**Background**

Small turning shops run their lathes unattended for part of the day, but someone still has to load them. Lathe dealers and cell builders want a floor-standing, six-axis robot arm with its gripper. It takes the finished shaft out of the chuck and puts the next blank in. These buyers fit the same arm to many lathes, so it must suit the pedestals, cabinets and tools they already stock.

**Goals**

- Payload 12 kg, gripper included. Reach 1,510 mm from the base's turning axis to the wrist centre.
- Exchange a finished part for a blank in one visit to the chuck. Blanks are hexagon steel bar, 24 mm across flats, 256 mm long, 1 kg. Finished shafts go down to 20 mm round.
- Turn at least 150° each way on the base, and move each of the three main axes at 180°/s or more.
- Repeat a position within ±0.1 mm.
- Drop neither arm nor workpiece when power or air fails.
- Allow a motor to be exchanged on site with hand tools, without crimping or soldering. Main joints must be regreased, and any batteries changed, in place.
- Offer at least a dozen 24 V signal lines on the arm for the user's sensors.

**Constraints**

- Pedestal: four M16 anchors on a 270 mm square.
- Tool interface: ISO 9409-1-40-4-M6.
- Supply: three-phase 220 V drive outputs from a separate cabinet, and two 8 mm air lines at 6 bar.
- Coolant mist and splash, IP54.
- At most 200 kg with gripper, for the buyers' hoists.
- 300 a year. This is a middle-priced product: cost matters, but so does a long service life.
- The maker is an ordinary machine builder with welding, sheet metal, turning, milling, grinding, gear cutting, plastics printing, painting and assembly. Foundries, forges, moulders, extruders, heat treaters and drive suppliers are within reach.

**Design reasoning**

## What the load asks of each joint

The worst static case is the arm stretched level with 12 kg on it. The load's centre lies in the gripper, about 220 mm beyond the wrist centre and 1.54 m from the shoulder: 12 × 9.81 × 1.54 = 181 N m. The arm's own weight asks more than the load does. With all links I estimate 559 N m at J2 and 231 N m at J3, still to be tested. Mass beyond the elbow is therefore expensive, and mass near the shoulder is cheap.

## Where the 1,510 mm goes

The shoulder stands 190 mm ahead of J1, the upper arm is 608 mm, and the wrist lies 690 forward and 177 up from the elbow: 190 + 608 + √(690² + 177²) = 1,510 mm.

| Choice | Taken | Rejected | Why |
|---|---|---|---|
| Link split | 608 + 712 | 500 + 820 | 108 mm more beyond J3 adds 15.5 kg × 9.81 × 0.108 = 16 N m for load and wrist alone; 231 + 16 exceeds its 245 |
| Arm support | on one side of the turret | between two cheeks | one-sided, the arm swings past the turret, and the reducer's own bearings carry it; cheeks need a second bearing |
| J2 ratio | 121 | 100 | 5.7 × 100 × 0.85 = 485 N m, below 559 |
| Wrist drives | motors in forearm and wrist | nested shafts from the elbow | local motors cost about 10 N m at J3, but leave the J4 bore free for leads and hoses |
| Harness past J2 and J3 | outside, in a sleeve | through hollow joints | both reducers take the motor shaft in their centre; hollow ones need an offset motor and gears at each |
| Gripper | two, on 45° wings | one | one gripper must put the finished part down before it fetches a blank |

## Six drives against their loads

All motors are bought servos with brakes and absolute encoders.

| Axis | Drive | Needed, N m | Rated, N m | Speed |
|---|---|---|---|---|
| J1 | 1.8 kW, gears 28/88, hollow cycloidal 32.54:1 | acceleration | 485 | 235°/s |
| J2 | 1.8 kW, cycloidal 121:1 | 559 | 585 | 208°/s |
| J3 | 750 W, cycloidal 126:1 | 231 | 245 | 235°/s |
| J4 | 400 W, belt 1.5:1, strain wave 50:1 | 27 | 39 | 376°/s |
| J5 | 200 W, belt 1.4:1, strain wave 50:1 | 27 | 31 | 440°/s |
| J6 | 100 W, strain wave 50:1 | 1 | 11 | 698°/s |

J1 carries no weight. The outstretched load alone has 12 × 1.73² = 36 kg m² about it, which rated torque brings to full speed in 36 × 4.1 / 485 = 0.3 s; the arm's own inertia adds to that. The J4 and J5 figures take 12 kg centred 220 mm from the J5 axis, 12 × 9.81 × 0.22 = 26 N m, and about 1 for the wrist's own weight. J6 sees one bar 106 mm off its axis.

J1's motor stands 87 mm off centre so that a 41 mm tube can pass the harness. Nine leads and air lines fill 35 % of it.

## Carrying J2's 1,500 N m peak into the arm

The reducer's output screws sit on a 106 mm circle, outside the arm's 74 mm hub pocket. A steel adapter takes them and offers eight M12 on a 54 mm circle. Their friction holds 8 × 69 kN × 0.12 × 0.027 m = 1,790 N m. That is at full preload, and a torque wrench can leave a third less. A hardened pin clocks the joint and backs the screws; its share must be worked out before release.

The upper arm is a hollow iron casting with 7 mm walls. Aluminium would be lighter, but about 2.4 times softer at the same section, and the saving lies close to the shoulder. At the drives' peaks I estimate under 200 MPa at the rim of the upper window, still to be tested. At the foot, J2's peak pulls hardest on one anchor when the arm points along a diagonal: 1,500 / 0.382 = 3.9 kN. The arm's inertia adds to this, but even double is little for M16.

J4's output flange runs in a second bearing in the elbow's nose, so the thin strain wave unit does not carry the forearm's tilting moment alone.

## Swapping two bars in one visit

The grippers stand on a V bracket. Their bar axes cross 150 mm from the jaws, and half a bar is 128, so two 256 mm bars clear each other by 14 mm. Half a turn of J6 exchanges them. Springs close the jaws and air opens them. Each jaw opens 10 mm and keeps 4 mm in hand on the blank, which takes round parts down to about 17 mm.

## Pieces, materials and processes for 300 a year

| Pieces | Material | Process and what it asks |
|---|---|---|
| Base, turret, upper arm | ductile iron | sand casting; draft, 3 mm stock on machined faces; the arm's two pilots are bored in one clamping |
| Elbow, forearm, wrist body, covers, hood | aluminium A356 | sand casting; openings that carry the cores and later give access |
| Dome, J3 motor cap | ABS | injection moulding; brass sleeves take the screw load |
| Pinion, centre gear | 16MnCr5 | hobbed, case-hardened, bores and seats ground |
| J2 adapter, J1 cable tube, trunnion, tool flange | steel C45 | turned, drilled |
| J4 flange, large pulleys, tool adapter | aluminium 6061 | turned, milled |
| Plates, tabs, brackets | sheet steel | laser, at most one bend |
| Gaskets, lead clamps | nitrile rubber; foam under the dome | cut from sheet |
| Claws; post; V bracket | aluminium 7075; 6061; 5052 | milled; sawn bar; laser and bend |
| Hub caps, work rests, J4 tube | acetal | turned or milled |
| Battery board | FR4 | etched and soldered |

Sand patterns suit this volume and the large cored shapes. Motors, reducers, bearings, seals, belts, connectors, plugs, glands and grippers are bought.

## Leads and hoses through six moving joints

Two connectors of different size prevent swapped cables. The harness runs under the deck, up the J1 tube and out of the turret's side. A limp 26 mm sleeve, 43 % full, takes it along the upper arm into a hood on the elbow. Each motor has its own two leads with slim plugs, joined at a coupler in the turret or elbow. Wrist leads pass a 23 mm tube through J4 and lie in a flat coil at J5. Two 4 mm hoses coil round the tool post for J6. A 16-contact socket on the elbow serves the user.

## Building it and opening it again

The turret, with its J1 reducer, goes on the base and is screwed from below. J2, the upper arm and the elbow follow, then the forearm with its wrist. The harness is fed in plugs first, then the covers close and the gripper goes on.

J1, J2 and J3 each have a grease inlet and outlet; J1's inlet is under the dome. The encoder cells come out on a lid with four screws.

## Check against the brief

- **Payload 12 kg:** to be tested. By estimate only 4 % of the rated torque is spare at J2 and 6 % at J3; J5 has 4 N m spare, so 12 kg may be centred at most (31 - 1) / (12 × 9.81) = 0.25 m from its axis. A longer tool must be lighter. Heavier castings could use up the spare at J2, so its torque and J3's must be worked out again from weighed links.
- **Reach:** met, 1,510 mm.
- **Base rotation:** met, ±170°.
- **Main speeds:** at least 208°/s by rating, to be tested under load. Lifting the outstretched arm at 180°/s asks 559 × 3.14 / 0.85 = 2.1 kW of J2's 1.8 kW motor, and J3 asks 231 × 3.14 / 0.85 = 0.85 kW of its 750 W, which they can give only in short moves; their heating over a loading cycle must be worked out before release.
- **Repeatability and IP54:** to be tested.
- **Workpieces and exchange:** met for the sizes, with two 256 mm blanks held at once and rounds down to 17 mm; the room at each lathe's chuck is to be tested.
- **Power or air loss:** provided for by six brakes and spring-closed jaws; the brakes' hold on the loaded arm is to be tested.
- **Mass:** met, specified at 164.5 kg with gripper. The castings may bring it to an estimated 175 kg, still below 200.
- **Interfaces:** met for the 270 mm square, the ISO tool flange, 220 V and two 8 mm inlets. The flange is 88 mm across, and a tool that centres on the standard's 50 mm outside diameter would not go on it, so its front is a 50 mm step, 6 mm high. The flange screws' heads are sunk in the 10 mm rim behind the step. Both fit in the flange's 16 mm, so the step sets the tool no further out and takes no spare torque at J2, J3 and J5.
- **User lines:** met, 16.
- **Service:** met for grease, cells and the other four motors, but the gripper must come off before the J4 or J5 motor, or it swings down as the brake goes, J5 and J6 leads must be threaded back plug by plug, and J4 to J6 have no grease ports. Not met for the J2 and J3 motors: the arm must be propped before either comes off with its brake. Before release J2 and J3 must each get a bolt-on lock as that prop, delivered with the robot, good for well over their 559 and 231 N m and able to hold the arm wherever a dead motor has left it. How it grips at any angle, and its seats on turret, upper arm and elbow, must be worked out before patterns are cut.
- **Service life:** not shown; the lives of reducers, bearings and belts must be calculated for a loading cycle.
- **Cost:** not costed. The two moulds are the first item to question at 300 a year.

Two other risks remain. At J3's ends the sleeved lines bend to a 46 mm radius, five diameters of the thickest, so their life needs a test. Moving leads usually ask for 7.5 or more: their maker must rate them for five, or the loop must be widened. The J2 reducer's seats must be checked against the supplier's drawing before patterns are cut. The model does not yet have the J2 and J3 locks, and it still has the J2 reducer's seats unchecked.

design.py (build123d, millimetres) builds the pieces and their assembly, and ends with product, the parts list, where each made piece names the folder of its shop programs. Its other words: bodies: what moves as one, the first standing still; joins: how the copies of a body hold; joints: a tree, each at 0 in the pose drawn; couples: gears, screws, belts and cables; cables: drawn only; order: each copy with the way it comes from, and how far; show: about six seconds of the product at work; stands: false if it is held, hung or bolted down; mounted: what a wall, door or bench holds; yearly: how many are made in a year; spec: the ratings, loads, sizes and flows of such a product; drives: what moves each axis; tools: tool points with their payload; unit: two parts of one bought reducer or screw. Part 1 of 5:

FILE: design.py
"""Six-axis machine tending robot, 12 kg, 1,510 mm reach, with a double shaft gripper."""

import functools
import math
from bisect import bisect
from itertools import accumulate
from typing import NamedTuple

from build123d import *


# ---------------------------------------------------------------- axes
SHOULDER_X, SHOULDER_Z = 190, 430
ARM_LENGTH = 608
ELBOW_RISE = 177
FOREARM_LENGTH = 690
ELBOW_Z = SHOULDER_Z + ARM_LENGTH
WRIST_X, WRIST_Z = SHOULDER_X + FOREARM_LENGTH, ELBOW_Z + ELBOW_RISE
FLANGE_DROP = 119
FLOOR, SHOULDER, ELBOW, WRIST = Pos(0, 0, 0), Pos(SHOULDER_X, 0, SHOULDER_Z), Pos(SHOULDER_X, 0, ELBOW_Z), Pos(WRIST_X, 0, WRIST_Z)

# ---------------------------------------------------------------- shop standards
STOCK = 3  # on cast faces that are machined
DRAFT = 1.5
LEAD_IN = 0.5
RING_LEAD, RING_SLOPE = 1.7, 30  # lead-in of a bore that an O-ring enters: its mouth is 1 wider than the ring
PLAY = 0.04  # off the diameter of a pilot
TIGHT, SLIDING = 0.02, 0.02  # a bearing is tight on its shaft and floats in its bore; a dowel is tight in one piece and slides in the other
THIN, SHEET, STRAP, PLATE, THICK = 1.52, 2.66, 3.42, 4.76, 6.35
GASKET, GASKET_FITTED = 1.0, 0.85
FOAM, FOAM_FITTED = 3, 2
NOTCH_WIDTH = 3.4  # zero notches: a gauge key lies in both notches of a joint at its zero
PLUG_M, PLUG_LENGTH = 10, 8  # DIN 906 taper plugs M10 x 1
GLAND_M, GLAND_PITCH = 32, 1.5
PITCH = {3: 0.5, 4: 0.7, 5: 0.8, 6: 1, 8: 1.25, 10: 1.5, 12: 1.75}
TAP_DRILL = {3: 2.5, 4: 3.3, 5: 4.2, 6: 5, 8: 6.8, 10: 8.5, 12: 10.2}
CLEARANCE = {3: 3.4, 4: 4.5, 5: 5.5, 6: 6.6, 8: 9, 10: 11, 12: 13.5}
HEAD = {3: (5.5, 2.5), 4: (7, 3), 5: (8.5, 4), 6: (10, 5), 8: (13, 6), 10: (16, 8), 12: (18, 10)}  # ISO 4762: diameter, key
COUNTERBORE = {3: 6.5, 4: 8, 5: 10, 6: 11, 8: 15, 10: 18}
KEYS = {8: (3, 1.4), 12: (4, 1.8), 14: (5, 2.3), 19: (6, 2.8), 22: (6, 2.8)}  # DIN 6885: width, depth in the hub
KEY_PLAY = 0.06  # on the width of a broached keyway, D10: the hub slides on by hand, and its end screw clamps it
LOCK_BORE, LOCK_D, LOCK_THICK = 5.3, 9, 0.6  # ribbed lock washer M5, under the screws that clamp only sheet
WAYS = {"up": ((1, 0, 0), (0, 0, 1)), "down": ((1, 0, 0), (0, 0, -1)), "near": ((1, 0, 0), (0, -1, 0)),
        "far": ((1, 0, 0), (0, 1, 0)), "front": ((0, 1, 0), (1, 0, 0)), "rear": ((0, 1, 0), (-1, 0, 0))}


def facing(way, x=0, y=0, z=0):
    return Plane((x, y, z), *WAYS[way])


def shifted(at, u=0, v=0, w=0):
    return Plane(at.from_local_coords((u, v, w)), at.x_dir, at.z_dir)


def flipped(at):
    return Plane(at.origin, at.x_dir, -at.z_dir)


def swung(at, angle):
    return Plane(at.location * Rot(0, 0, angle))


def polar(r, angle):
    return r * math.cos(math.radians(angle)), r * math.sin(math.radians(angle))


def circle_of(pcd, count, start=0):
    return [polar(pcd / 2, start + 360 * k / count) for k in range(count)]


def corners(u, v):
    return [(u, v), (-u, v), (-u, -v), (u, -v)]


# ---------------------------------------------------------------- plain bodies
def bevelled(profile):
    """(r, z) or (r, z, chamfer) corners to a plain outline."""
    out = []
    for k, (r, z, *edge) in enumerate(profile):
        for other in (profile[k - 1], profile[(k + 1) % len(profile)]) if edge else ():
            f = edge[0] / math.dist(other[:2], (r, z))
            out.append((r + (other[0] - r) * f, z + (other[1] - z) * f))
        out += [] if edge else [(r, z)]
    return out


def turned(profile, at=Plane.XY):
    face = Face(Wire.make_polygon([(r, 0, z) for r, z in bevelled(profile)]))
    return at.location * Solid.revolve(face, 360, Axis.Z)


def rod(at, d, z0, z1):
    return Solid.make_cylinder(d / 2, z1 - z0, at.offset(z0))


def outline(points):
    """A face through (u, v) or (u, v, radius) corners."""
    with BuildSketch() as sketch:
        area = sum(a[0] * b[1] - a[1] * b[0] for a, b in zip(points, [*points[1:], points[0]]))
        Polygon(*[p[:2] for p in (points if area > 0 else points[::-1])], align=None)
        for u, v, *radius in points:
            if radius and radius[0]:
                fillet(sketch.vertices().sort_by_distance((u, v, 0))[0], radius[0])
    return sketch.face()


def oblong(u0, u1, v0, v1, r=0):
    return outline([(u0, v0, r), (u1, v0, r), (u1, v1, r), (u0, v1, r)])


def prism(face, at, z0, z1):
    return at.offset(z0).location * Solid.extrude(face, (0, 0, z1 - z0))


def drafted(face, at, high, low=0, draft=DRAFT):
    """The face drawn up by high and down by low, narrowing away from its plane."""
    with BuildPart() as part:
        for amount in (high, -low):
            if amount:
                extrude(face, amount, taper=draft)
    return at.location * part.solid()


def boss(at, d, high, low=0, edge=0, draft=DRAFT):
    """A round boss, d across at its plane, with draft both ways and rounded ends."""
    lean = math.tan(math.radians(draft))
    ends = [(d / 2 - lean * abs(z), z, edge) for z in (high, -low) if z]
    face = outline([(0, -low), (0, high), ends[0], (d / 2, 0), *ends[1:]])
    return at.location * Solid.revolve(Plane.XZ.location * face, 360, Axis.Z)


# ---------------------------------------------------------------- sculpted bodies
def section(x, u0, u1, v0, v1, n0, n1, mid, spans=16):
    """The outline across X at x: u0 to u1 on the parting, v0 to v1 along the pull, deepest at u = mid. n0, n1: how full its two sides are (2 an ellipse, 6 nearly square)."""
    edges, slope = [], math.tan(math.radians(DRAFT + 0.5))
    for high in (v1, v0):
        fine, leans = [], [slope * abs(high) * min(max(n - 2, 0) * 2, 1) for n in (n1, n0)]
        for k in range(401):
            c, s = math.cos(k * math.pi / 400), math.sin(k * math.pi / 400)
            n, reach, lean = (n1, u1 - mid, leans[0]) if c > 0 else (n0, mid - u0, leans[1])
            rise = abs(s) ** (2 / n) if 0 < k < 400 else 0
            fine.append(Vector(x, mid + (reach - lean * rise) * math.copysign(abs(c) ** (2 / n), c), high * rise))
        run = [0, *accumulate((b - a).length for a, b in zip(fine, fine[1:]))]
        spots = [(bisect(run, s := run[-1] * k / spans) - 1, s) for k in range(1, spans)]
        points = [fine[0], *(fine[i] + (fine[i + 1] - fine[i]) * ((s - run[i]) / (run[i + 1] - run[i])) for i, s in spots), fine[-1]]
        ways = [Vector(0, -lean, way * high).normalized() * (run[-1] / spans) for way, lean in zip((1, -1), leans)]
        edges.append(Edge.make_spline(points, ways, parameters=list(range(spans + 1)), scale=False))
    return Wire(edges)


def even(rows, count):
    """Rows at even steps, on curves that pass through the given ones and never overshoot them."""
    steps = [math.hypot(b[0] - a[0], max(abs(v - u) for u, v in zip(a[1:5], b[1:5]))) for a, b in zip(rows, rows[1:])]
    rates = [[(v - u) / h for u, v in zip(a, b)] for a, b, h in zip(rows, rows[1:], steps)]
    slopes = [rates[0], *([2 * p * q / (p + q) if p * q > 0 else 0 for p, q in zip(a, b)] for a, b in zip(rates, rates[1:])), rates[-1]]
    out = []
    for i in range(count):
        s, k = i * sum(steps) / (count - 1), 0
        while k < len(steps) - 1 and s > steps[k]:
            s, k = s - steps[k], k + 1
        t, h = s / steps[k], steps[k]
        out.append([(1 + 2 * t) * (1 - t) ** 2 * a + t * (1 - t) ** 2 * h * p + t * t * (3 - 2 * t) * b + t * t * (t - 1) * h * q
                    for a, b, p, q in zip(rows[k], rows[k + 1], slopes[k], slopes[k + 1])])
    return out


def lofted(rows, at, wall=0, count=20, spans=16):
    """A smooth solid along the X of at, through rows (x, u0, u1, v0, v1, n0, n1, mid); with wall, the room inside it."""
    def inset(k, i):
        a, b = rows[max(k - 1, 0)], rows[min(k + 1, len(rows) - 1)]
        return rows[k][i] + wall * math.hypot(1, (b[i] - a[i]) / (b[0] - a[0])) * (1 if i % 2 else -1)
    inner = [(row[0], *(inset(k, i) for i in range(1, 5)), *row[5:]) for k, row in enumerate(rows)]
    return at.location * Solid.make_loft([section(*row, spans) for row in even(inner, count)])


def dome(base, high, full, wall=0, below=0):
    """A crown on the XY plane over base = (u0, u1, half width, n0, n1, mid), u along X; full: 2 an ellipse in profile, 5 flat-topped."""
    u0, u1, half, n0, n1, mid = base
    centre, rows = (u0 + u1) / 2, []
    for angle in (0, 2, 6, 12, 20, 30, 42, 54, 65, 74, 81, 86):
        h = math.sin(math.radians(angle)) ** (2 / full)
        f = math.cos(math.radians(angle)) ** (2 / full) * (1 - 0.05 * h * high / half)
        rows.append((h * (high - wall), centre + (u0 + wall - centre) * f, centre + (u1 - wall - centre) * f, (wall - half) * f, (half - wall) * f, n0, n1, centre + (mid - centre) * f))
    if below:
        rows.insert(0, (-below, rows[0][1] - below / 20, rows[0][2] + below / 20, rows[0][3] - below / 20, rows[0][4] + below / 20, *rows[0][5:]))
    return lofted(rows, ALONG_Z, count=18)


def arcs_through(points):
    """An arc through each three points in turn, or a line where they lie straight."""
    return [Edge.make_line(a, c) if (b - a).cross((c - a).normalized()).length < 0.1 else Edge.make_three_point_arc(a, b, c) for a, b, c in zip(points[::2], points[1::2], points[2::2])]


def crown_plan(base, inset):
    """The outline that a crown stands on, drawn in all round."""
    u0, u1, half, n0, n1, mid = base
    points = []
    for c, s in circle_of(2, 24):
        n, reach = (n1, u1 - mid) if c > 0 else (n0, mid - u0)
        r = (abs(c) ** n + abs(s) ** n) ** (-1 / n)
        points.append(Vector(mid + (reach - inset) * r * c, (half - inset) * r * s))
    return Face(Wire(arcs_through(points + points[:1])))


ALONG_Z = Plane((0, 0, 0), (0, 0, 1), (0, 1, 0))  # rows (z, x0, x1, y0, y1, ...)
ALONG_X = Plane((0, 0, 0), (1, 0, 0), (0, -1, 0))  # rows (x, z0, z1, -y1, -y0, ...)


# ---------------------------------------------------------------- machined features; each plane looks toward the tool
class Flat(NamedTuple):
    """A face milled on its plane, within (u0, u1, v0, v1), clear to high above it."""
    name: str
    at: Plane
    size: tuple
    high: float = STOCK + 3
    r: float = 10

    def solids(self):
        return [prism(oblong(*self.size, self.r), self.at, 0, self.high)]


class Seat(NamedTuple):
    """A round seat or bore, depth below its plane and clear to high above it. A fit is H7 and has a lead-in, a long one if an O-ring enters."""
    name: str
    at: Plane
    d: float
    depth: float = 0
    high: float = 0
    fit: bool = False
    through: bool = False
    ring: bool = False

    @property
    def lead(self):
        """The lead-in's length, and its angle to the axis."""
        return (RING_LEAD, RING_SLOPE) if self.ring else (LEAD_IN, 45)

    def solids(self):
        r, top, (long, slope) = self.d / 2, self.high or 0.2, self.lead
        mouth = [(r, -long), (r + (long + top) * math.tan(math.radians(slope)), top)] if self.fit else [(r, top)]
        return [turned([(0, -self.depth), (r, -self.depth), *mouth, (0, top)], self.at)]


class Track(NamedTuple):
    """The outside of a collar, finished for a seal's lip to depth below its plane."""
    name: str
    at: Plane
    d: float
    depth: float

    def solids(self):
        r = self.d / 2
        return [turned([(r, 1), (r, -self.depth), (r + 2 * STOCK, -self.depth), (r + 2 * STOCK, 1)], self.at)]


class Undercut(NamedTuple):
    """A groove in the wall of a seat, from low to high above its plane."""
    name: str
    at: Plane
    d: float
    low: float
    high: float

    def solids(self):
        return [rod(self.at, self.d, self.low, self.high)]


class Notch(NamedTuple):
    """A narrow notch along the X of its plane, from u0 to u1."""
    name: str
    at: Plane
    u0: float
    u1: float
    depth: float

    def solids(self):
        with BuildSketch() as slot:
            SlotCenterToCenter(self.u1 - self.u0, NOTCH_WIDTH)
        return [prism(slot.face(), shifted(self.at, (self.u0 + self.u1) / 2), -self.depth, 1)]


class Holes(NamedTuple):
    """Drilled, tapped, reamed or flat-bottomed holes; high: what stands above the plane is drilled too; fine: a fine pitch; way: the drill goes on to this depth."""
    name: str
    at: Plane
    points: list
    d: float
    depth: float
    kind: str = "drill"
    blind: bool = False
    high: float = 0
    fine: float = 0
    way: float = 0

    @property
    def pitch(self):
        return self.fine or PITCH[self.d]

    @property
    def drilled(self):
        """The drill's diameter, and its depth at full diameter."""
        if self.kind == "tap":
            return self.d - self.fine if self.fine else TAP_DRILL[self.d], self.way or self.depth + (2.5 * self.pitch if self.blind else 0)
        return (round(self.d - 0.2, 1), self.depth + 0.6 * self.blind) if self.kind == "ream" else (self.d, self.depth)

    def solids(self):
        (d, deep), top = self.drilled, self.high + 0.2
        profile = [(0, top), (self.d / 2, top), (self.d / 2, -self.depth)]
        if self.blind and self.kind != "flat":
            profile += [(d / 2, -self.depth), (d / 2, -deep)] * (deep > self.depth) + [(0, -deep - 0.3 * d)]
        else:
            profile.append((0, -self.depth))
        return [turned(profile, shifted(self.at, *p)) for p in self.points]


class Screws(NamedTuple):
    """ISO 4762 screws whose heads bear on the plane and draw grip mm of work down."""
    name: str
    link: Location
    at: Plane
    points: list
    m: int
    length: float
    grip: float

    def taps(self, through=0):
        depth = through or math.ceil(self.length - self.grip + 2 * PITCH[self.m])
        return Holes(self.name, self.at.offset(-self.grip), self.points, self.m, depth, "tap", not through)

    def holes(self, at=None, high=0):
        return Holes(self.name, at or self.at, self.points, CLEARANCE[self.m], self.grip + 0.5, high=high)

    def holes_from_joint(self, at=None):
        """The same holes, drilled from the joint face."""
        return Holes(self.name, flipped((at or self.at).offset(-self.grip)), [(u, -v) for u, v in self.points], CLEARANCE[self.m], self.grip + 0.5)

    def counterbores(self, deep, at=None, d=0):
        return Holes(self.name + " head", (at or self.at).offset(deep), self.points, d or COUNTERBORE[self.m], deep, "flat", True)

    def places(self):
        return [self.link * shifted(self.at, *p).location for p in self.points]


def grease_port(name, at, way):
    """The thread of a taper plug, which tightens in it, and the passage behind it."""
    return Holes(name, at, [(0, 0)], PLUG_M, PLUG_LENGTH + 1, "tap", True, fine=1, way=way)


def machine(cuts):
    """Takes the features off the part that is being built."""
    for cut in cuts:
        add(cut.solids(), mode=Mode.SUBTRACT)


# ---------------------------------------------------------------- bought drives
class Servo(NamedTuple):
    side: float
    corner: float
    flange: float
    length: float
    encoder: tuple
    pilot: tuple
    pcd: float
    m: int
    shaft: tuple

    @property
    def bolts(self):
        return circle_of(self.pcd, 4, 45)


class Reducer(NamedTuple):
    """Along +Z toward the output; the flange lies between 0 and flange."""
    od: float
    flange: float
    pcd: float
    count: int
    m: int
    pilot: float
    back: float
    out_d: float
    out_z: float
    out_pcd: float
    out_count: int
    out_m: int
    input_d: float
    out_start: float = 0

    @property
    def bolts(self):
        return circle_of(self.pcd, self.count, 180 / self.count)

    @property
    def out_bolts(self):
        return circle_of(self.out_pcd, self.out_count, self.out_start)


SERVO_130 = Servo(130, 165, 12, 145, (88, 36), (110, 6), 145, 8, (22, 55))
SERVO_80 = Servo(80, 104, 8, 130, (62, 26), (70, 3), 90, 6, (19, 35))
SERVO_60 = Servo(60, 80, 7, 122, (50, 24), (50, 3), 70, 4, (14, 30))
SERVO_60_SHORT = SERVO_60._replace(length=100)
SERVO_40 = Servo(40, 55, 5, 102, (36, 22), (30, 2.5), 46, 4, (8, 25))
J1_GEAR = Reducer(222, 22, 204, 8, 10, 182, 24, 176, 44, 140, 9, 10, 62)
J2_GEAR = Reducer(183, 20, 166, 16, 8, 150, 36, 128, 34, 106, 9, 10, 36, 30)
J3_GEAR = Reducer(133, 20, 123, 16, 5, 113, 24, 94, 36, 54, 8, 10, 30)  # output screws 1,235 N m, case screws 1,375 N m
J4_GEAR = Reducer(115, 9, 102, 12, 4, 90, 27.5, 76, 21, 57, 12, 4, 42)
J5_GEAR = Reducer(93, 8, 82, 8, 4, 60, 5, 48, 33, 32, 8, 5, 12)
J6_GEAR = Reducer(90, 12, 84, 12, 3, 70, 21, 76, 20, 62, 6, 5, 14)
J1_RATIO, J2_RATIO, J3_RATIO, WAVE_RATIO = 32.54, 121, 126, 50
MODULE, PINION_TEETH, WHEEL_TEETH, BACKLASH = 1.5, 28, 88, 0.06
J1_OFFSET = MODULE * (PINION_TEETH + WHEEL_TEETH) / 2
BELT_PITCH, BELT_WIDTH = 5, 9
J4_TEETH, J5_TEETH = (36, 24, 59), (28, 20, 90)  # large pulley, small pulley, belt


def centres(large, small, belt):
    """The distance between the pulleys at which the belt is taut."""
    r1, r2, c = large * BELT_PITCH / math.tau, small * BELT_PITCH / math.tau, belt * BELT_PITCH / 4
    for _ in range(20):
        a = math.asin((r1 - r2) / c)
        c = (belt * BELT_PITCH - r1 * (math.pi + 2 * a) - r2 * (math.pi - 2 * a)) / (2 * math.cos(a))
    return c


J4_CENTRES, J5_CENTRES = centres(*J4_TEETH), centres(*J5_TEETH)


# ================================================================ base
BASE_TOP, DRUM_D, BASE_WALL, BASE_PARTING = 180, 303, 9, 16
FOOT, FOOT_TOP, FOOT_RELIEF, FOOT_PAD = 160, 25, 7, 78
ANCHOR, ANCHOR_D = 135, 18
EYE_X, EYE_Y, EYE_M = 100, 157, 12
BOX_REAR, BOX_FRONT, BOX_HALF, BOX_TOP, NECK_HALF = -276, -185, 150, 158, 110
NECK_BLEND = ((-108, NECK_HALF), (-80, 128.5))  # where the neck flares into the drum
STOP_REAR, STOP_HALF, STOP_CHAMFER = -186, 11, (10, 6)
DECK_LOW, DECK_TOP, DECK_BORE = 48, 62, 100
HATCH_Z, HATCH_D, FLOOR_PLATE_D = 9, 200, 236
WAY_HALF, WAY_LOW, WAY_HIGH, WAY_R = 55, FOOT_TOP + 0.5, DECK_LOW - 3, 6  # cable way under the deck
DRUM_SEAL = (265, 290, 16)  # closes the gap under the turret
DRAINS = [Holes("Drain", Plane((*polar(DRUM_D / 2 + 4, a), DECK_TOP - 1), (0, 0, 1), (*polar(1, a), 0)), [(0, 0)], 10, 20, blind=True) for a in (60, 120)]  # at the floor of the well
J1_GREASE_R, GREASE_WAY, GREASE_BOSS = 78, 6, 157  # the J1 grease leaves through the reducer's output and the deck
J1_OUTLET = grease_port("J1 grease outlet", facing("far", 0, GREASE_BOSS, (DECK_LOW + DECK_TOP) / 2), GREASE_BOSS - J1_GREASE_R + 2)
PANEL = facing("rear", BOX_REAR, 0, (BASE_PARTING + BOX_TOP) / 2)
J1_OUTPUT_SCREWS = Screws("J1 output screw", FLOOR, facing("down", z=DECK_LOW), J1_GEAR.out_bolts, 10, 30, DECK_TOP - DECK_LOW)
HATCH_GRIP = GASKET_FITTED + THIN + LOCK_THICK
HATCH_SCREWS = Screws("Floor plate screw", FLOOR, facing("down", z=HATCH_Z - HATCH_GRIP), circle_of(220, 6), 5, 12, HATCH_GRIP)
PANEL_SIZE, PANEL_WINDOW = (147, 69), (130, 53)
PANEL_GRIP = PLATE + GASKET_FITTED
PANEL_SCREWS = Screws("Connector plate screw", FLOOR, PANEL.offset(PANEL_GRIP), corners(138, 61) + corners(33, 61), 5, 14, PANEL_GRIP)
TAB_AT, TAB_BOLTS = (-122, 12), [(16, -6), (16, 6)]  # the tab's upright on the plate; its screws along its foot
TAB_SCREWS = Screws("Cable tab screw", FLOOR, PANEL.offset(PANEL_GRIP + STRAP), [(TAB_AT[0] - u, TAB_AT[1] + v) for u, v in TAB_BOLTS], 4, 16, PANEL_GRIP + STRAP)
BASE_EYES = Holes("Eyebolt", facing("up", z=FOOT_TOP + 1), corners(EYE_X, EYE_Y), EYE_M, FOOT_TOP + 1.5, "tap")
BASE_CUTS = [
    Flat("Foot pads", facing("down"), (-230, 230, -240, 240)),
    Seat("Floor plate seat", facing("down", z=HATCH_Z), 240, high=HATCH_Z + STOCK + 1),
    Seat("Deck underside", facing("down", z=DECK_LOW), 164, high=4),
    J1_OUTPUT_SCREWS.holes(),
    HATCH_SCREWS.taps(through=FOOT_TOP - HATCH_Z),
    Holes("Anchor", facing("down"), corners(ANCHOR, ANCHOR), ANCHOR_D, FOOT_TOP + 1),
    Flat("Drum rim", facing("up", z=BASE_TOP), (-260, 230, -230, 230)),
    Seat("Drum seal seat", facing("up", z=BASE_TOP), DRUM_SEAL[1], DRUM_SEAL[2] + 0.5, fit=True),
    Seat("Deck", facing("up", z=DECK_TOP), 200, high=5),
    Holes("J1 grease way", facing("up", z=DECK_TOP), [(0, J1_GREASE_R)], GREASE_WAY, 6),
    J1_OUTLET, *DRAINS,
    Notch("J1 zero notch", swung(facing("up", z=BASE_TOP), 180), 168, -STOP_REAR + 2, 4),
    Seat("J1 output pilot", facing("up", z=DECK_TOP), DECK_BORE, DECK_TOP - DECK_LOW + 0.5, fit=True, through=True),
    Holes("Eyebolt seat", BASE_EYES.at.offset(STOCK), BASE_EYES.points, 36, STOCK, "flat", True),
    BASE_EYES,
    Holes("Anchor seat", facing("up", z=FOOT_TOP + 0.5), corners(ANCHOR, ANCHOR), 30, 2, "flat", True),
    Flat("Connector face", PANEL, (-220, 220, -140, 140), 8),
    PANEL_SCREWS.taps(), TAB_SCREWS.taps(),
]


@functools.cache
def base_outside():
    parting = facing("up", z=BASE_PARTING)
    rise, lean = BASE_TOP + STOCK - BASE_PARTING, math.tan(math.radians(1))
    half = [(BOX_REAR - STOCK - 2.5, BOX_HALF + 1), (BOX_FRONT, BOX_HALF + 1, 22), (BOX_FRONT, NECK_HALF, 14), (*NECK_BLEND[0], 30), NECK_BLEND[1]]
    with BuildPart() as box:
        add(drafted(outline(half + [(u, -v, *r) for u, v, *r in half[::-1]]), parting, BOX_TOP - BASE_PARTING, draft=1))
        top = box.edges().group_by(Axis.Z)[-1]
        fillet([e for e in top if abs(e.center().Y) > 1], 7)
    with BuildPart() as base:
        add(drafted(oblong(-FOOT, FOOT, -FOOT, FOOT, 6), parting, FOOT_TOP - BASE_PARTING, BASE_PARTING + STOCK))
        add(prism(outline([(-FOOT - 12, 2), (-FOOT - 12, 0), (0.5 - FOOT, 0, 9), (0.5 - FOOT, -12), (2 - FOOT, -12), (2 - FOOT, 2)]), facing("near", z=BASE_PARTING), 2 - NECK_HALF, NECK_HALF - 2))  # blend under the neck
        ramp = FOOT_RELIEF + STOCK + 1
        relief = outline([(FOOT_PAD - FOOT_RELIEF + ramp, -STOCK - 1), (FOOT_PAD - FOOT_RELIEF, FOOT_RELIEF, 10), (FOOT_RELIEF - FOOT_PAD, FOOT_RELIEF, 10), (FOOT_RELIEF - FOOT_PAD - ramp, -STOCK - 1)])
        add([prism(relief, facing(way), -2 * FOOT, 2 * FOOT) for way in ("near", "front")], mode=Mode.SUBTRACT)
        for u, v in BASE_EYES.points:
            add(boss(shifted(parting, u, v), 33, FOOT_TOP + STOCK - BASE_PARTING, BASE_PARTING + STOCK - 1))
        drum = outline([(0, 0), (DRUM_D / 2 + 6, 0), (DRUM_D / 2 + 5.8, FOOT_TOP - BASE_PARTING + 1), (DRUM_D / 2 + rise * lean - 0.4, 20, 12), (DRUM_D / 2, rise), (0, rise)])
        add(parting.location * Rot(0, 0, 180) * Solid.revolve(Plane.XZ.location * drum, 360, Axis.Z))
        add(box.part)
        add(drafted(oblong(STOP_REAR, -145, -STOP_HALF - 1, STOP_HALF + 1, 4), facing("up", z=BOX_TOP - 2), BASE_TOP + STOCK - BOX_TOP + 2))
        long, high = STOP_CHAMFER
        add(prism(outline([(-long / 3, -4 * high / 3), (2 * long, high), (-long / 3, high)]), facing("near", STOP_REAR, 0, BASE_TOP), -20, 20), mode=Mode.SUBTRACT)
        add(drafted(oblong(-11, 11, 140, GREASE_BOSS + 0.7, 3), parting, DECK_TOP + 4 - BASE_PARTING, draft=1))  # boss of the J1 grease outlet
        add(drafted(oblong(-268, -208, -128, -40, 3), facing("up", z=BOX_TOP - 1), 1.8))  # rating plate
    return base.solid()


@functools.cache
def base_room():
    r, inner = DRUM_D / 2 - BASE_WALL, BOX_HALF - BASE_WALL
    half = [(BOX_REAR + 16, inner, 4), (BOX_FRONT - BASE_WALL, inner, 12), (BOX_FRONT - BASE_WALL, NECK_HALF - BASE_WALL, 12), (-100, NECK_HALF - BASE_WALL)]
    well = outline([(0, -8), (HATCH_D / 2, -8), (HATCH_D / 2, FOOT_TOP - 2, 3), (r, FOOT_TOP - 2, 5), (r, DECK_LOW - 2, 5), (DECK_BORE / 2 - STOCK, DECK_LOW - 2),
                    (DECK_BORE / 2 - STOCK, DECK_TOP + STOCK), (92, DECK_TOP + STOCK), (102, DECK_TOP - 5, 6), (r, DECK_TOP - 5, 5), (r, BASE_TOP + 12), (0, BASE_TOP + 12)])
    with BuildPart() as room:
        add(prism(outline(half + [(u, -v, *c) for u, v, *c in half[::-1]]), Plane.XY, FOOT_TOP - 1, BOX_TOP - 8))
        add(rod(Plane.XY, DRUM_D + 1, 0, BASE_TOP), mode=Mode.SUBTRACT)
        add(prism(oblong(-WAY_HALF - 7, WAY_HALF + 7, 10, WAY_HIGH + 7, WAY_R + 6), facing("front"), -DRUM_D / 2 - 2, -120), mode=Mode.SUBTRACT)  # collar of the harness clamp
        add(prism(oblong(-PANEL_WINDOW[0], PANEL_WINDOW[0], -PANEL_WINDOW[1], PANEL_WINDOW[1], 10), PANEL, -20, 15))
        add(prism(oblong(-WAY_HALF, WAY_HALF, WAY_LOW, WAY_HIGH, WAY_R), facing("front"), -170, -110))
        add(Solid.revolve(Plane.XZ.location * well, 360, Axis.Z))
        add(prism(oblong(-10, 10, 88, r + 5), Plane.XY, DECK_LOW, DECK_TOP + 3), mode=Mode.SUBTRACT)  # rib round the grease passage
    return room.solid()


def make_base():
    with BuildPart() as base:
        add(base_outside())
        add(base_room(), mode=Mode.SUBTRACT)
        machine(BASE_CUTS)
    return base.part


# ================================================================ turret
TURRET_LOW, TURRET_WALL, TURRET_FLANK, TURRET_LEDGE = 183, 8, -98, 214
TURRET_ROWS = [(TURRET_LOW, -152, 152, -152, 152, 2, 2, 0), (205, -162, 169, -162, 161, 2.05, 2.1, 0), (232, -170, 192, -170, 168, 2.15, 2.35, 3),
               (270, -175, 222, -174, 172, 2.2, 2.7, 10), (308, -175, 245, -174, 172, 2.2, 3, 10), (347, -175, 263, -174, 172, 2.2, 3.2, 10),
               (386, -175, 274, -174, 172, 2.2, 3.4, 10), (416, -175, 276, -174, 172, 2.2, 3.4, 10)]
EAR_D, EAR_NEAR, EAR_FAR = 186, -42, 38
BUTTRESS_TOP, BUTTRESS_X, BUTTRESS_LEAN = 355, 127, 26.5
DOME_X, DOME_Z, DOME_SLOPE = 82, 318, 9
DOME_SEAT = Plane((DOME_X, 0, DOME_Z), Vector(1, 0, 0).rotate(Axis.Y, -DOME_SLOPE), Vector(0, 0, 1).rotate(Axis.Y, -DOME_SLOPE))
DOME_PLAN = [(-1, -96), (-60, -96), (-115, -96), (-172, -90), (-218, -69), (-246, -34), (-255, 5), (-246, 55), (-218, 104), (-170, 145), (-110, 166), (-60, 169), (-1, 167)]
DOME_LAND = (15, 9)  # width of the dome's seat, round its curve and at its front
CONDUIT_D = 28  # 26 inside
OUTLET = facing("near", -43, -164, 249)
OUTLET_FACE = OUTLET.offset(7)
SIDE_PAD = [(-131, 195, 14), (39, 195, 18), (-6, 302, 10), (-131, 282, 8)]
LUG_FRONT, LUG_LOW, MARK_END = (162, 186), 168, 178
J2_PADS = [facing("near", x, TURRET_FLANK - 20, z) for x, z in ((106, BUTTRESS_TOP - 8), (160, 274))]  # the faces of the J2 stop pads
RIB_FACE, RIB_X = facing("far", 0, 186, 236), 42  # two ribs that take a user's bracket
TOP_EYE = facing("up", 101, 0, 490)
SPIGOT_D, J1_SEAT_Z, J1_MOTOR_Z, GEAR_ROOM_TOP = 228, DECK_TOP + J1_GEAR.out_z, 196, 172
FLANGE_RELIEF, PINION_ROOM_LOW, PINION_ROOM_WALL = 2, 129, 7  # cast floors under the J1 motor's flange and under its pinion's screw
TUBE_D, TUBE_SEAL, WHEEL_BEARING = 45, (55, 7), (55, 72, 9)
SKIRT_LOW, SKIRT_BORE = 160, 252  # carries the drum seal's track
MARK_R, MARK_HALF, MARK_Y = (95, 107), 7, EAR_NEAR - J2_GEAR.flange  # the J2 zero marks, behind the arm
J1_SEAT, J1_MOTOR = facing("down", z=J1_SEAT_Z), facing("up", 0, J1_OFFSET, J1_MOTOR_Z)
J2_SEAT, J2_MOTOR = facing("near", SHOULDER_X, EAR_NEAR, SHOULDER_Z), facing("far", SHOULDER_X, EAR_FAR, SHOULDER_Z)
EAR_MARK = facing("near", SHOULDER_X, MARK_Y, SHOULDER_Z)
CAP_GRIP, DOME_GRIP = 6, 5
LIMITER = (6, 8, 0.8)  # sleeve, flange and its thickness: the screws of dome and J3 cap tighten on these, and not on the plastic
J1_CASE_SCREWS = Screws("J1 case screw", FLOOR, J1_SEAT.offset(J1_GEAR.flange), J1_GEAR.bolts, 10, 40, J1_GEAR.flange)
J1_MOTOR_SCREWS = Screws("J1 motor screw", FLOOR, J1_MOTOR.offset(SERVO_130.flange), SERVO_130.bolts, 8, 25, SERVO_130.flange)
J2_CASE_SCREWS = Screws("J2 case screw", FLOOR, J2_SEAT.offset(J2_GEAR.flange), J2_GEAR.bolts, 8, 35, J2_GEAR.flange)
J2_MOTOR_SCREWS = Screws("J2 motor screw", FLOOR, J2_MOTOR.offset(SERVO_130.flange), SERVO_130.bolts, 8, 25, SERVO_130.flange)
DOME_STACK = FOAM_FITTED + DOME_GRIP + LIMITER[2]
DOME_SCREWS = Screws("Dome screw", FLOOR, DOME_SEAT.offset(DOME_STACK), [(-18, -90), (-114, -90), (-214, -64), (-214, 99), (-114, 159), (-18, 161)], 4, 16, DOME_STACK)
POST_X, BOND_AT, LUG_STACK = -24, (45, -4), 1.5  # harness post and earth screw, beside the J1 tube
HARNESS_SCREWS = Screws("Harness post screw", FLOOR, facing("up", z=J1_MOTOR_Z + STRAP), [(POST_X - u, v) for u, v in TAB_BOLTS], 4, 10, STRAP)
BOND_SCREW = Screws("Turret earth screw", FLOOR, facing("up", z=J1_MOTOR_Z + LUG_STACK), [BOND_AT], 6, 10, LUG_STACK)
J1_INLET = grease_port("J1 grease inlet", facing("up", 60, -30, J1_MOTOR_Z), J1_MOTOR_Z - GEAR_ROOM_TOP + 1)
J2_OUTLET = grease_port("J2 grease outlet", facing("up", SHOULDER_X + 19, 10, SHOULDER_Z + 85), 33)
J2_SLOT, J2_SLOT_SIZE, J2_WALL = shifted(J2_MOTOR, -20, 75), (-20, 20, -8.5, 8.5), 11  # beside the motor's flange, so that the plugs of its leads pass while it stays on
TURRET_COUPLER, COUPLER_FOOT = facing("up", -20, -66, 228), 3  # under the dome
TURRET_COUPLER_SCREWS = Screws("Turret coupler screw", FLOOR, TURRET_COUPLER.offset(COUPLER_FOOT), [(-28, 0), (28, 0)], 4, 10, COUPLER_FOOT)
TURRET_CUTS = [
    Flat("Spigot face", J1_SEAT, (-190, 190, -195, 190)),
    Seat("J1 case pilot", J1_SEAT, J1_GEAR.pilot, J1_GEAR.back + 1, fit=True, ring=True),
    Seat("Centre gear bearing face", facing("down", z=GEAR_ROOM_TOP + 1), WHEEL_BEARING[1] + 8, high=STOCK + 1),
    Seat("Centre gear bearing seat", facing("down", z=GEAR_ROOM_TOP + 1), WHEEL_BEARING[1] + SLIDING, WHEEL_BEARING[2] + 0.5, fit=True),
    Track("Drum seal track", facing("down", z=SKIRT_LOW), DRUM_SEAL[0], TURRET_LOW - 1 - SKIRT_LOW),
    Notch("J1 zero notch", swung(facing("down", z=TURRET_LOW + 1), 180), 168, 180, 3),
    J1_CASE_SCREWS.taps(),
    Flat("J1 motor face", J1_MOTOR, (-59, 59, -J1_OFFSET - 34, 68), 5, 10),
    Seat("J1 motor pilot", J1_MOTOR, SERVO_130.pilot[0], SERVO_130.pilot[1] + 1, fit=True, ring=True),
    Seat("Tube seal seat", facing("up", z=J1_MOTOR_Z), TUBE_SEAL[0], TUBE_SEAL[1] + 0.5, fit=True),
    J1_MOTOR_SCREWS.taps(), HARNESS_SCREWS.taps(), BOND_SCREW.taps(),
    Holes("J1 grease plug seat", J1_INLET.at.offset(STOCK + 1), J1_INLET.points, 20, STOCK + 1, "flat", True),
    J1_INLET,
    Holes("J2 grease plug seat", J2_OUTLET.at.offset(9), J2_OUTLET.points, 18, 9, "flat", True),
    J2_OUTLET,
    Holes("Coupler seat", TURRET_COUPLER.offset(STOCK), TURRET_COUPLER_SCREWS.points, 18, STOCK, "flat", True),
    TURRET_COUPLER_SCREWS.taps(),
    Holes("Eyebolt seat", TOP_EYE.offset(14), [(0, 0)], 32, 14, "flat", True),
    Holes("Eyebolt", TOP_EYE, [(0, 0)], EYE_M, 24, "tap", True),
    Flat("Dome seat", DOME_SEAT, (-300, 0, -135, 210), STOCK + 2),
    DOME_SCREWS.taps(through=13),
    Holes("Accessory", DOME_SEAT.offset(-4), [(-154, -145), (-111, -145)], 5, 7, "tap", True, 2),
    Seat("J2 case face", J2_SEAT, EAR_D + 1, high=J2_GEAR.flange + STOCK + 1),
    Seat("J2 case pilot", J2_SEAT, J2_GEAR.pilot, J2_GEAR.back + 1, fit=True, ring=True),
    Seat("J2 zero mark", shifted(EAR_MARK, 0, sum(MARK_R) / 2), 24, high=STOCK + 1),
    Notch("J2 zero notch", swung(EAR_MARK, 90), MARK_R[0] - 1, MARK_R[1] + 1, 4),
    J2_CASE_SCREWS.taps(),
    Holes("Conduit gland seat", OUTLET_FACE.offset(2), [(0, 0)], 46, 2, "flat", True),
    Holes("Conduit gland", OUTLET_FACE, [(0, 0)], GLAND_M, 17, "tap", fine=GLAND_PITCH),
    Seat("J2 motor face", J2_MOTOR, EAR_D + 2, high=5),
    Seat("J2 motor pilot", J2_MOTOR, SERVO_130.pilot[0], 14, fit=True, through=True, ring=True),
    Flat("J2 lead slot", J2_SLOT.offset(-J2_WALL - 0.5), J2_SLOT_SIZE, J2_WALL + STOCK + 1, WAY_R),
    J2_MOTOR_SCREWS.taps(),
    Holes("Bracket", RIB_FACE, corners(RIB_X, 26), 8, 12, "tap", True),
]


def dome_plan(inset, front, high=0):
    """The dome's outline over its seat, drawn in by inset, and by front at its straight end."""
    length, left, right = -DOME_PLAN[6][0], DOME_PLAN[0][1], DOME_PLAN[-2][1]
    points = [(u * (1 - (inset + front) / length) - front, (v - (left + right) / 2) * (1 - 2 * inset / (right - left)) + (left + right) / 2, high) for u, v in DOME_PLAN]
    return Wire([Edge.make_spline(points, parameters=list(range(len(points)))), Edge.make_line(points[-1], points[0])])


def arc_slot(r, first, sweep, width):
    with BuildSketch() as slot:
        with BuildLine():
            arc = CenterArc((0, 0), r, first, sweep)
        SlotArc(arc, width)
    return slot.face()


def j2_slot(more=0):
    return oblong(*(edge + more / 2 * math.copysign(1, edge) for edge in J2_SLOT_SIZE), WAY_R + more / 2)

def turret_reliefs(wall):
    """What is carved from the bowl: the flank, the room that the arm swings in, and the room of the J2 motor."""
    lean, side = math.tan(math.radians(BUTTRESS_LEAN)), facing("front")
    flank = outline([(TURRET_FLANK + wall, TURRET_LEDGE + 4 - wall, 22 + wall), (TURRET_FLANK + wall, 560), (-260, 560), (-260, TURRET_LEDGE - 6 - wall)])
    x = BUTTRESS_X - wall * 1.1
    swing = outline([(x - 40 * lean, BUTTRESS_TOP + 40), (x + 160 * lean, BUTTRESS_TOP - 160), (400, BUTTRESS_TOP - 160), (400, 560), (x - 40 * lean, 560)])
    motor = outline([(EAR_FAR + 1 - wall, 560), (EAR_FAR + 1 - wall, 334 - wall, 5 + wall), (110, 326 - wall, 150), (260, 268 - wall), (260, 560)])
    return prism(flank, side, -300, 400), drafted(swing, facing("near", y=-260), 0, 260 + EAR_NEAR - 1 + wall), prism(motor, side, DOME_X - 12, 400)


@functools.cache
def turret_outside():
    flank, swing, motor = turret_reliefs(0)
    seat = DOME_SEAT.offset(STOCK)
    step, foot, tail = (seat.from_local_coords(p) for p in ((1.5, 0, 40), (1.5, 0, 0), (-330, 0, 0)))
    top = outline([(tail.X, tail.Z), (foot.X, foot.Z), (step.X, BUTTRESS_TOP, 4), (90, BUTTRESS_TOP, 4), (97, 450), (tail.X, 450)])
    with BuildPart() as turret:
        add(lofted(TURRET_ROWS, ALONG_Z, count=14))
        add(flank, mode=Mode.SUBTRACT)
        for face in J2_PADS:
            add(boss(face.offset(-28), 38, 28, edge=3))
        add(swing, mode=Mode.SUBTRACT)
        add(prism(oblong(60, 200, BUTTRESS_TOP, 560), facing("near"), -EAR_NEAR + 1, 260), mode=Mode.SUBTRACT)
        add(motor & prism(oblong(-0.5, 400, -300, 300), DOME_SEAT, -100, 300), mode=Mode.SUBTRACT)
        add(prism(top, facing("near"), -260, 260), mode=Mode.SUBTRACT)
        add(boss(facing("near", SHOULDER_X, 0, SHOULDER_Z), EAR_D, -EAR_NEAR + STOCK, EAR_FAR + STOCK, 2))
        add(turned([(0, -84), (5, -84), (14, -34), (14, STOCK), (0, STOCK)], TOP_EYE))
        with BuildPart() as pad:
            add(drafted(outline(SIDE_PAD), facing("near", y=-55), -OUTLET.origin.Y - 55))
            fillet(pad.edges().group_by(Axis.Y)[0], 4)
        add(pad.part.cut(prism(oblong(-400, 0, -300, 300), DOME_SEAT, -1.5, 80)))
        add(boss(OUTLET.offset(-1), 44, 9, edge=3, draft=8))
        with BuildPart() as bulge:  # room for the J1 motor
            add(drafted(oblong(-76, 76, -278, -186, 12), facing("far", y=90), 88))
            fillet(bulge.edges().group_by(Axis.Y)[-1], 8)
        for x in (-RIB_X, RIB_X):
            add(drafted(oblong(x - 11, x + 11, -38, 38, 10), RIB_FACE.offset(-16), 16))
        add(drafted(outline([(140, TURRET_LOW + 1), (LUG_FRONT[0], TURRET_LOW + 1, 3), (LUG_FRONT[0], LUG_LOW, 3), (LUG_FRONT[1], LUG_LOW, 3), (LUG_FRONT[1], 240), (140, 240)]),
                    facing("near"), STOP_HALF, STOP_HALF))  # J1 stop
        add(drafted(oblong(-MARK_END, -145, TURRET_LOW + 1, 206, 3), facing("near"), STOP_HALF, STOP_HALF))  # J1 zero mark
        add(turned([(0, J1_SEAT_Z - STOCK), (SPIGOT_D / 2, J1_SEAT_Z - STOCK), (SPIGOT_D / 2, TURRET_LOW - 4), (SPIGOT_D / 2 + 5, TURRET_LOW + 1), (0, TURRET_LOW + 1)]))
        add(rod(facing("up", y=J1_OFFSET), 72, PINION_ROOM_LOW - PINION_ROOM_WALL, TURRET_LOW + 1))
        track = DRUM_SEAL[0] / 2
        add(turned([(SKIRT_BORE / 2, SKIRT_LOW), (track - 2, SKIRT_LOW), (track + STOCK, SKIRT_LOW + 10), (track + STOCK, TURRET_LOW + 1), (SKIRT_BORE / 2 - 2, TURRET_LOW + 1)]))
        add(prism(oblong(-26, 26, J1_OFFSET + 20, SKIRT_BORE / 2 + 0.5), Plane.XY, SKIRT_LOW + 2, TURRET_LOW + 1))
        add(drafted(oblong(-MARK_HALF - 1, MARK_HALF + 1, EAR_D / 2 - 6, MARK_R[1] + 1, 3), facing("near", SHOULDER_X, 0, SHOULDER_Z), -MARK_Y + STOCK))  # J2 zero mark
    return turret.solid()


@functools.cache
def turret_room():
    wall, floor = TURRET_WALL, TURRET_LOW + TURRET_WALL
    ceiling = DOME_SEAT.offset(-12)
    tail, foot = (ceiling.from_local_coords((u, 0, 0)) for u in (-330, 12))
    side = outline([(tail.X, floor), (300, floor), (300, 330), (foot.X, 330, 6), (foot.X, foot.Z, 6), (tail.X, tail.Z)])
    with BuildPart() as room:
        add(lofted(TURRET_ROWS, ALONG_Z, wall, count=14))
        add(turret_reliefs(wall), mode=Mode.SUBTRACT)
        add(prism(side, facing("near"), -260, 260), mode=Mode.INTERSECT)
        add(prism(Face(dome_plan(*DOME_LAND)), DOME_SEAT, -20, 14))
        add(prism(oblong(-69, 69, -69, 69, 20), J1_MOTOR, -FLANGE_RELIEF, 128))
        add(prism(outline([(-118, 205, 8), (20, 205, 8), (-14, 286, 6), (-118, 270, 6)]), facing("near"), 60, -OUTLET.origin.Y - wall))
        add(prism(oblong(-58.5, 58.5, -J1_OFFSET - 32, 67, 11), J1_MOTOR, -10, STOCK), mode=Mode.SUBTRACT)
        add(prism(oblong(-47, 47, 60, 75), J1_MOTOR, -10, STOCK), mode=Mode.SUBTRACT)  # the motor's pad runs on to the wall
        add(rod(J1_INLET.at, 18, -10, STOCK - 1), mode=Mode.SUBTRACT)
        for point in TURRET_COUPLER_SCREWS.points:
            add(rod(shifted(TURRET_COUPLER, *point), 14, -42, STOCK - 1), mode=Mode.SUBTRACT)
        add(rod(Plane.XY, TUBE_D + 4, J1_SEAT_Z, J1_MOTOR_Z + 6))
        add(rod(J1_MOTOR, 54, PINION_ROOM_LOW - J1_MOTOR_Z, 6))  # room of the pinion
        add(turned([(0, J1_SEAT_Z - 12), (J1_GEAR.pilot / 2 - STOCK, J1_SEAT_Z - 12), (J1_GEAR.pilot / 2 - STOCK, GEAR_ROOM_TOP, 5), (WHEEL_BEARING[1] / 2 + 4, GEAR_ROOM_TOP),
                    (WHEEL_BEARING[1] / 2 + 3, GEAR_ROOM_TOP + 1 - STOCK), (WHEEL_BEARING[1] / 2 - STOCK, GEAR_ROOM_TOP + 1 - STOCK),
                    (WHEEL_BEARING[1] / 2 - STOCK, GEAR_ROOM_TOP + WHEEL_BEARING[2] + 3), (0, GEAR_ROOM_TOP + WHEEL_BEARING[2] + 3)]))
        add(prism(outline([(-J2_WALL, -65), (-J2_WALL, -115), (-52, -115), (-40, -84), (-28, -65)]), facing("front", *J2_MOTOR.origin), -44, 4))  # J2 leads
        add(prism(j2_slot(-STOCK), J2_SLOT, -14, 8))
    return room.solid()


@functools.cache
def shoulder_room():
    span, bore, pilot = EAR_FAR - EAR_NEAR, J2_GEAR.pilot / 2 - STOCK, SERVO_130.pilot[0] / 2 - STOCK
    return turned([(0, 12), (bore, 12), (bore, -J2_GEAR.back - 4), (58, -J2_GEAR.back - 12), (58, 13 - span, 3), (pilot, 13 - span), (pilot, -span - 12), (0, -span - 12)], J2_SEAT)


def make_turret():
    with BuildPart() as turret:
        add(turret_outside())
        add(turret_room(), mode=Mode.SUBTRACT)
        add(shoulder_room(), mode=Mode.SUBTRACT)
        machine(TURRET_CUTS)
    return turret.part


# ================================================================ upper arm
ARM_INNER, ARM_PARTING, HUB_FACE, ARM_OUTER, ARM_WALL = -92, -112, -126, -168, 7
HUBS = ((0, 170, J2_GEAR), (ARM_LENGTH, 148, J3_GEAR))
ARM_ROWS = [(z, x0, x1, -deep, 17, 7, 7, (x0 + x1) / 2) for z, x0, x1, deep in (
    (0, -78, 81, 11), (30, -76, 82, 19), (80, -69, 81, 39), (130, -63, 77, 53), (185, -59, 72, 56), (257, -56, 64, 56), (333, -57, 55, 56),
    (409, -61, 50, 56), (450, -63, 49, 56), (490, -67, 50, 51), (530, -70, 55, 36), (575, -71, 64, 19), (ARM_LENGTH, -69, 68, 11))]
ARM_AXIS = Plane((0, ARM_PARTING, 0), (0, 0, 1), (0, 1, 0))
WINDOWS = ([(-61, 2), (-55, 60), (-42, 112), (-20, 147), (8, 157), (36, 146), (55, 112), (63, 60), (65, 2)],
           [(-57, 606), (-58, 565), (-56, 520), (-43, 487), (-8, 473), (26, 486), (40, 518), (47, 565), (53, 606)])
WINDOW_SPAN = (ARM_PARTING - HUB_FACE - 2, 75)  # over the parting; the floor of a window's corners lies 2 under the hub's face
CORE_ENDS, CORE_TIP_Y, CORE_TIP_R = (60, ARM_LENGTH - 55), -120, 15  # the core ends round before the hubs close in on the side walls: the windows' cheeks run solid into the hubs
HUB_CAP_D, HUB_POCKET, HUB_WEB = 74, 18, 10
HUB_GROOVE = (75.6, 0.5, 3.5)  # the cap's barbs snap into it: diameter, and its two edges over the floor
BRACKET_SEATS = (facing("near", 8, HUB_FACE, 103), Plane((-8, HUB_FACE, 515), (-1, 0, 0), (0, -1, 0)))  # v runs toward the arm's middle
SADDLE_PITCH, SADDLE_ROW, SADDLE_FOOT, BRACKET_PITCH = 50, 23, 2, 56
CLIP_SEATS = [facing("near", x, ARM_OUTER - 4, z) for x, z in ((8, 187), (-8, 451))]
CLIP_PITCH = 38
# The J3 stop: a cast lug behind the arm with a buffer on each end; the elbow's pad meets them 2 degrees past the range
BUFFER_R, BUFFER_D, BUFFER_HIGH, BUFFER_STUD, BUFFER_Y = 85, 18, 15, 12, -84
STOP_ANGLE, STOP_SPREAD, STOP_R, STOP_ROOT, STOP_TOP, MARK_TOP = 260, 32.5, (76, 97), -100, -75, -68
HUB_FLOOR = HUB_FACE + HUB_POCKET
J2_OUTPUT_SCREWS = Screws("J2 output screw", SHOULDER, facing("near", y=HUB_FLOOR), circle_of(54, 8), 12, 30, HUB_WEB)  # into the adapter; friction: 1,785 N m
J3_OUTPUT_SCREWS = Screws("J3 output screw", SHOULDER, facing("near", 0, HUB_FLOOR, ARM_LENGTH), J3_GEAR.out_bolts, J3_GEAR.out_m, 25, HUB_WEB)
HUB_PINS = {J2_GEAR: (47, 12, 45), J3_GEAR: (40, 8, 16)}  # radius, diameter and length of the dowels that clock the arm and share an emergency stop
J2_FACE = J2_SEAT.offset(J2_GEAR.out_z)
HUB_PLATE_THICK = J2_FACE.origin.Y - HUB_FLOOR - HUB_WEB
PIN_ENDS = {J2_GEAR: (HUB_PINS[J2_GEAR][2] - HUB_PLATE_THICK) / 2, J3_GEAR: HUB_PINS[J3_GEAR][2] / 2}  # J2's is tight in the adapter and stands out of both its faces; J3's is tight in the arm
HUB_INLETS = [grease_port("Grease inlet", facing("near", 0, HUB_FLOOR, z), HUB_WEB + 2) for z, d, gear in HUBS]
BRACKET_SCREWS = [Screws(f"{name} bracket screw", SHOULDER, at.offset(SHEET + LOCK_THICK), [(-BRACKET_PITCH / 2, 0), (BRACKET_PITCH / 2, 0)], 5, 12, SHEET + LOCK_THICK)
                  for name, at in zip(("Lower", "Upper"), BRACKET_SEATS)]
SADDLE_POINTS = [(-SADDLE_PITCH / 2, 0), (SADDLE_PITCH / 2, 0)]
SADDLE_SEATS = [shifted(BRACKET_SEATS[0], 0, SADDLE_ROW, SHEET), shifted(BRACKET_SEATS[1], 0, SADDLE_ROW)]
SADDLE_SCREWS = [Screws(f"{name} saddle screw", SHOULDER, at.offset(SADDLE_FOOT), SADDLE_POINTS, 5, 12, SADDLE_FOOT + under) for name, at, under in zip(("Lower", "Upper"), SADDLE_SEATS, (SHEET, 0))]
CLIP_SCREWS = [Screws(f"{name} clip screw", SHOULDER, at.offset(SADDLE_FOOT), [(-CLIP_PITCH / 2, 0), (CLIP_PITCH / 2, 0)], 4, 10, SADDLE_FOOT) for name, at in zip(("Lower", "Upper"), CLIP_SEATS)]
BRACKET_BOSSES = BRACKET_SCREWS[0].points + [(u, SADDLE_ROW) for u, v in SADDLE_POINTS]


def stop_end(side):
    """The end face of the J3 stop at its root, with X away from the axis and Z toward the elbow's pad."""
    angle = STOP_ANGLE + side * STOP_SPREAD
    (x, z), (u, v) = polar(1, angle), polar(1, angle + side * 90)
    return Plane((BUFFER_R * x, STOP_ROOT, ARM_LENGTH + BUFFER_R * z), (x, 0, z), (u, 0, v)).offset(-BUFFER_HIGH)


def buffer_seat(side):
    end, lean = stop_end(side), math.tan(math.radians(DRAFT))
    return Plane(end.origin + (Vector(0, 1, 0) - end.z_dir * lean) * (BUFFER_Y - STOP_ROOT), end.x_dir, end.z_dir + Vector(0, lean, 0))


BUFFER_TAPS = [Holes("Buffer", buffer_seat(side), [(0, 0)], 6, BUFFER_STUD + 2, "tap", True) for side in (-1, 1)]
J2_MARK, J3_MARK = swung(facing("far", y=MARK_TOP), -90), swung(facing("far", 0, STOP_TOP, ARM_LENGTH), -STOP_ANGLE)
ARM_CUTS = [
    *(Seat("Hub inner face", facing("far", 0, ARM_INNER, z), d, high=STOCK + 1) for z, d, gear in HUBS),
    *(Seat("Reducer output pilot", facing("far", 0, ARM_INNER, z), gear.out_d, ARM_INNER - HUB_FLOOR - HUB_WEB, fit=True) for z, d, gear in HUBS),
    *(Holes("Dowel", facing("far", 0, HUB_FLOOR + HUB_WEB, z), [(0, -HUB_PINS[gear][0])], HUB_PINS[gear][1] + fit, math.ceil(PIN_ENDS[gear]), "ream", True)
      for (z, d, gear), fit in zip(HUBS, (SLIDING, -0.03))),
    Seat("J2 zero mark", shifted(J2_MARK, sum(MARK_R) / 2), 26, high=STOCK), Notch("J2 zero notch", J2_MARK, MARK_R[0] - 1, MARK_R[1] + 1, 4),
    Seat("J3 stop top", shifted(J3_MARK, BUFFER_R), 84, high=STOCK), Notch("J3 zero notch", J3_MARK, STOP_R[0] - 1, STOP_R[1] + 1, 3),
    *BUFFER_TAPS,
    *(Seat("Hub cap seat", facing("near", 0, HUB_FACE, z), HUB_CAP_D, HUB_POCKET, fit=True) for z, d, gear in HUBS),
    *(Undercut("Hub cap groove", facing("near", 0, HUB_FLOOR, z), *HUB_GROOVE) for z, d, gear in HUBS),
    *HUB_INLETS,
    J2_OUTPUT_SCREWS.holes_from_joint(), J3_OUTPUT_SCREWS.holes_from_joint(),
    *(Holes("Bracket seat", at.offset(STOCK), BRACKET_BOSSES, 15, STOCK, "flat", True) for at in BRACKET_SEATS),
    *(Seat("Clip pad", at, 70, high=STOCK) for at in CLIP_SEATS),
    *(screws.taps() for screws in BRACKET_SCREWS + SADDLE_SCREWS),
    *(screws.taps(through=13) for screws in CLIP_SCREWS),
]


def window(points, low, high):
    """A window of the upper arm between two heights over the parting; its core narrows outward."""
    middle = Vector(points[4][0], (points[0][1] + points[4][1]) / 2, 0)
    wires = []
    for h in (low, high):
        spots = [middle + (Vector(*p) - middle) * (1 - (h - low) / 2200) + Vector(0, 0, h) for p in points]
        wires.append(Wire([Edge.make_spline(spots, parameters=list(range(len(spots)))), Edge.make_line(spots[-1], spots[0])]))
    return facing("near", y=ARM_PARTING).location * Solid.make_loft(wires)


def hubs():
    return [boss(facing("near", 0, ARM_PARTING, z), d, ARM_PARTING - HUB_FACE, ARM_INNER + STOCK - ARM_PARTING, 5, 4) for z, d, gear in HUBS]


def stop_plan():
    at = facing("near", 0, STOP_ROOT, ARM_LENGTH)
    ends = [at.to_local_coords(stop_end(side).from_local_coords((u, 0, 0))) for side, u in ((-1, -30), (-1, 40), (1, 40), (1, -30))]
    with BuildSketch() as plan:
        Circle(STOP_R[1])
        Circle(STOP_R[0], mode=Mode.SUBTRACT)
        add(outline([(p.X, p.Y) for p in ends]), mode=Mode.INTERSECT)
    return plan.face(), at


@functools.cache
def arm_outside():
    with BuildPart() as arm:
        add(lofted(ARM_ROWS, ARM_AXIS, count=22, spans=24))
        add(hubs())
        for at in CLIP_SEATS:
            add(drafted(oblong(-30, 30, -12, 12, 11.5), at.offset(-8), 10, draft=8))
        add(drafted(oblong(66, 82, 118, 147, 3), facing("near", y=ARM_PARTING), 16, 14))  # J2 stop pad
        add(drafted(*stop_plan(), 0, STOP_TOP + STOCK - 1 - STOP_ROOT))
        add(drafted(oblong(-MARK_HALF, MARK_HALF, *MARK_R, 3), facing("near", y=STOP_ROOT), 0, MARK_TOP + STOCK - 1 - STOP_ROOT))  # J2 zero mark
    return arm.solid()


def arm_vents(high):
    """Openings in the inner face that carry the core."""
    return [drafted(oblong(x - 18, x + 18, -z - 32, -z + 32, 17.5), facing("far", y=ARM_PARTING), high, draft=2) for x, z in ((6, 205), (-6, 415))]


@functools.cache
def arm_room():
    low, high = ([(CORE_TIP_Y + 30, z + way * 30), (CORE_TIP_Y, z, CORE_TIP_R), (CORE_TIP_Y - 60, z + way * 60)] for z, way in zip(CORE_ENDS, (1, -1)))
    with BuildPart() as room:
        add(lofted(ARM_ROWS[1:-1], ARM_AXIS, ARM_WALL, count=20, spans=24))
        add(prism(outline(low + high[::-1]), facing("front"), -100, 100), mode=Mode.INTERSECT)
        add([window(points, *WINDOW_SPAN) for points in WINDOWS])
        add(arm_vents(35))
        add(hubs(), mode=Mode.SUBTRACT)
        for at in BRACKET_SEATS:
            add([rod(shifted(at, *point), 13, -28, 2) for point in BRACKET_BOSSES], mode=Mode.SUBTRACT)
        add(prism(oblong(-22, 22, -4, 4), SADDLE_SEATS[1], -28, -0.6), mode=Mode.SUBTRACT)
    return room.part.solids().sort_by(SortBy.VOLUME)[-1]


def make_upper_arm():
    with BuildPart() as arm:
        add(arm_outside())
        add(arm_room(), mode=Mode.SUBTRACT)
        machine(ARM_CUTS)
    return arm.part


# ================================================================ elbow
TUBE_R, NOSE_X, ELBOW_WALL, ELBOW_DRUM, ELBOW_HALF = 71, 239, 7, 172, 72
ELBOW_ROWS = [(x, low, ELBOW_RISE + r, -r, r, n, 2, ELBOW_RISE) for x, low, r, n in (
    (-100, 30, TUBE_R, 5), (-60, -25, TUBE_R, 5), (0, -52, TUBE_R, 5), (45, -52, TUBE_R, 5), (70, -40, TUBE_R, 5), (84, -15, TUBE_R, 5), (98, 21, TUBE_R, 4.6),
    (108, 42, TUBE_R, 4.2), (120, 62, TUBE_R, 3.6), (138, 82, TUBE_R, 3), (157, 94, TUBE_R, 2.5), (180, 102, TUBE_R, 2.15), (210, 106, TUBE_R, 2), (NOSE_X + STOCK, 106, TUBE_R, 2))]
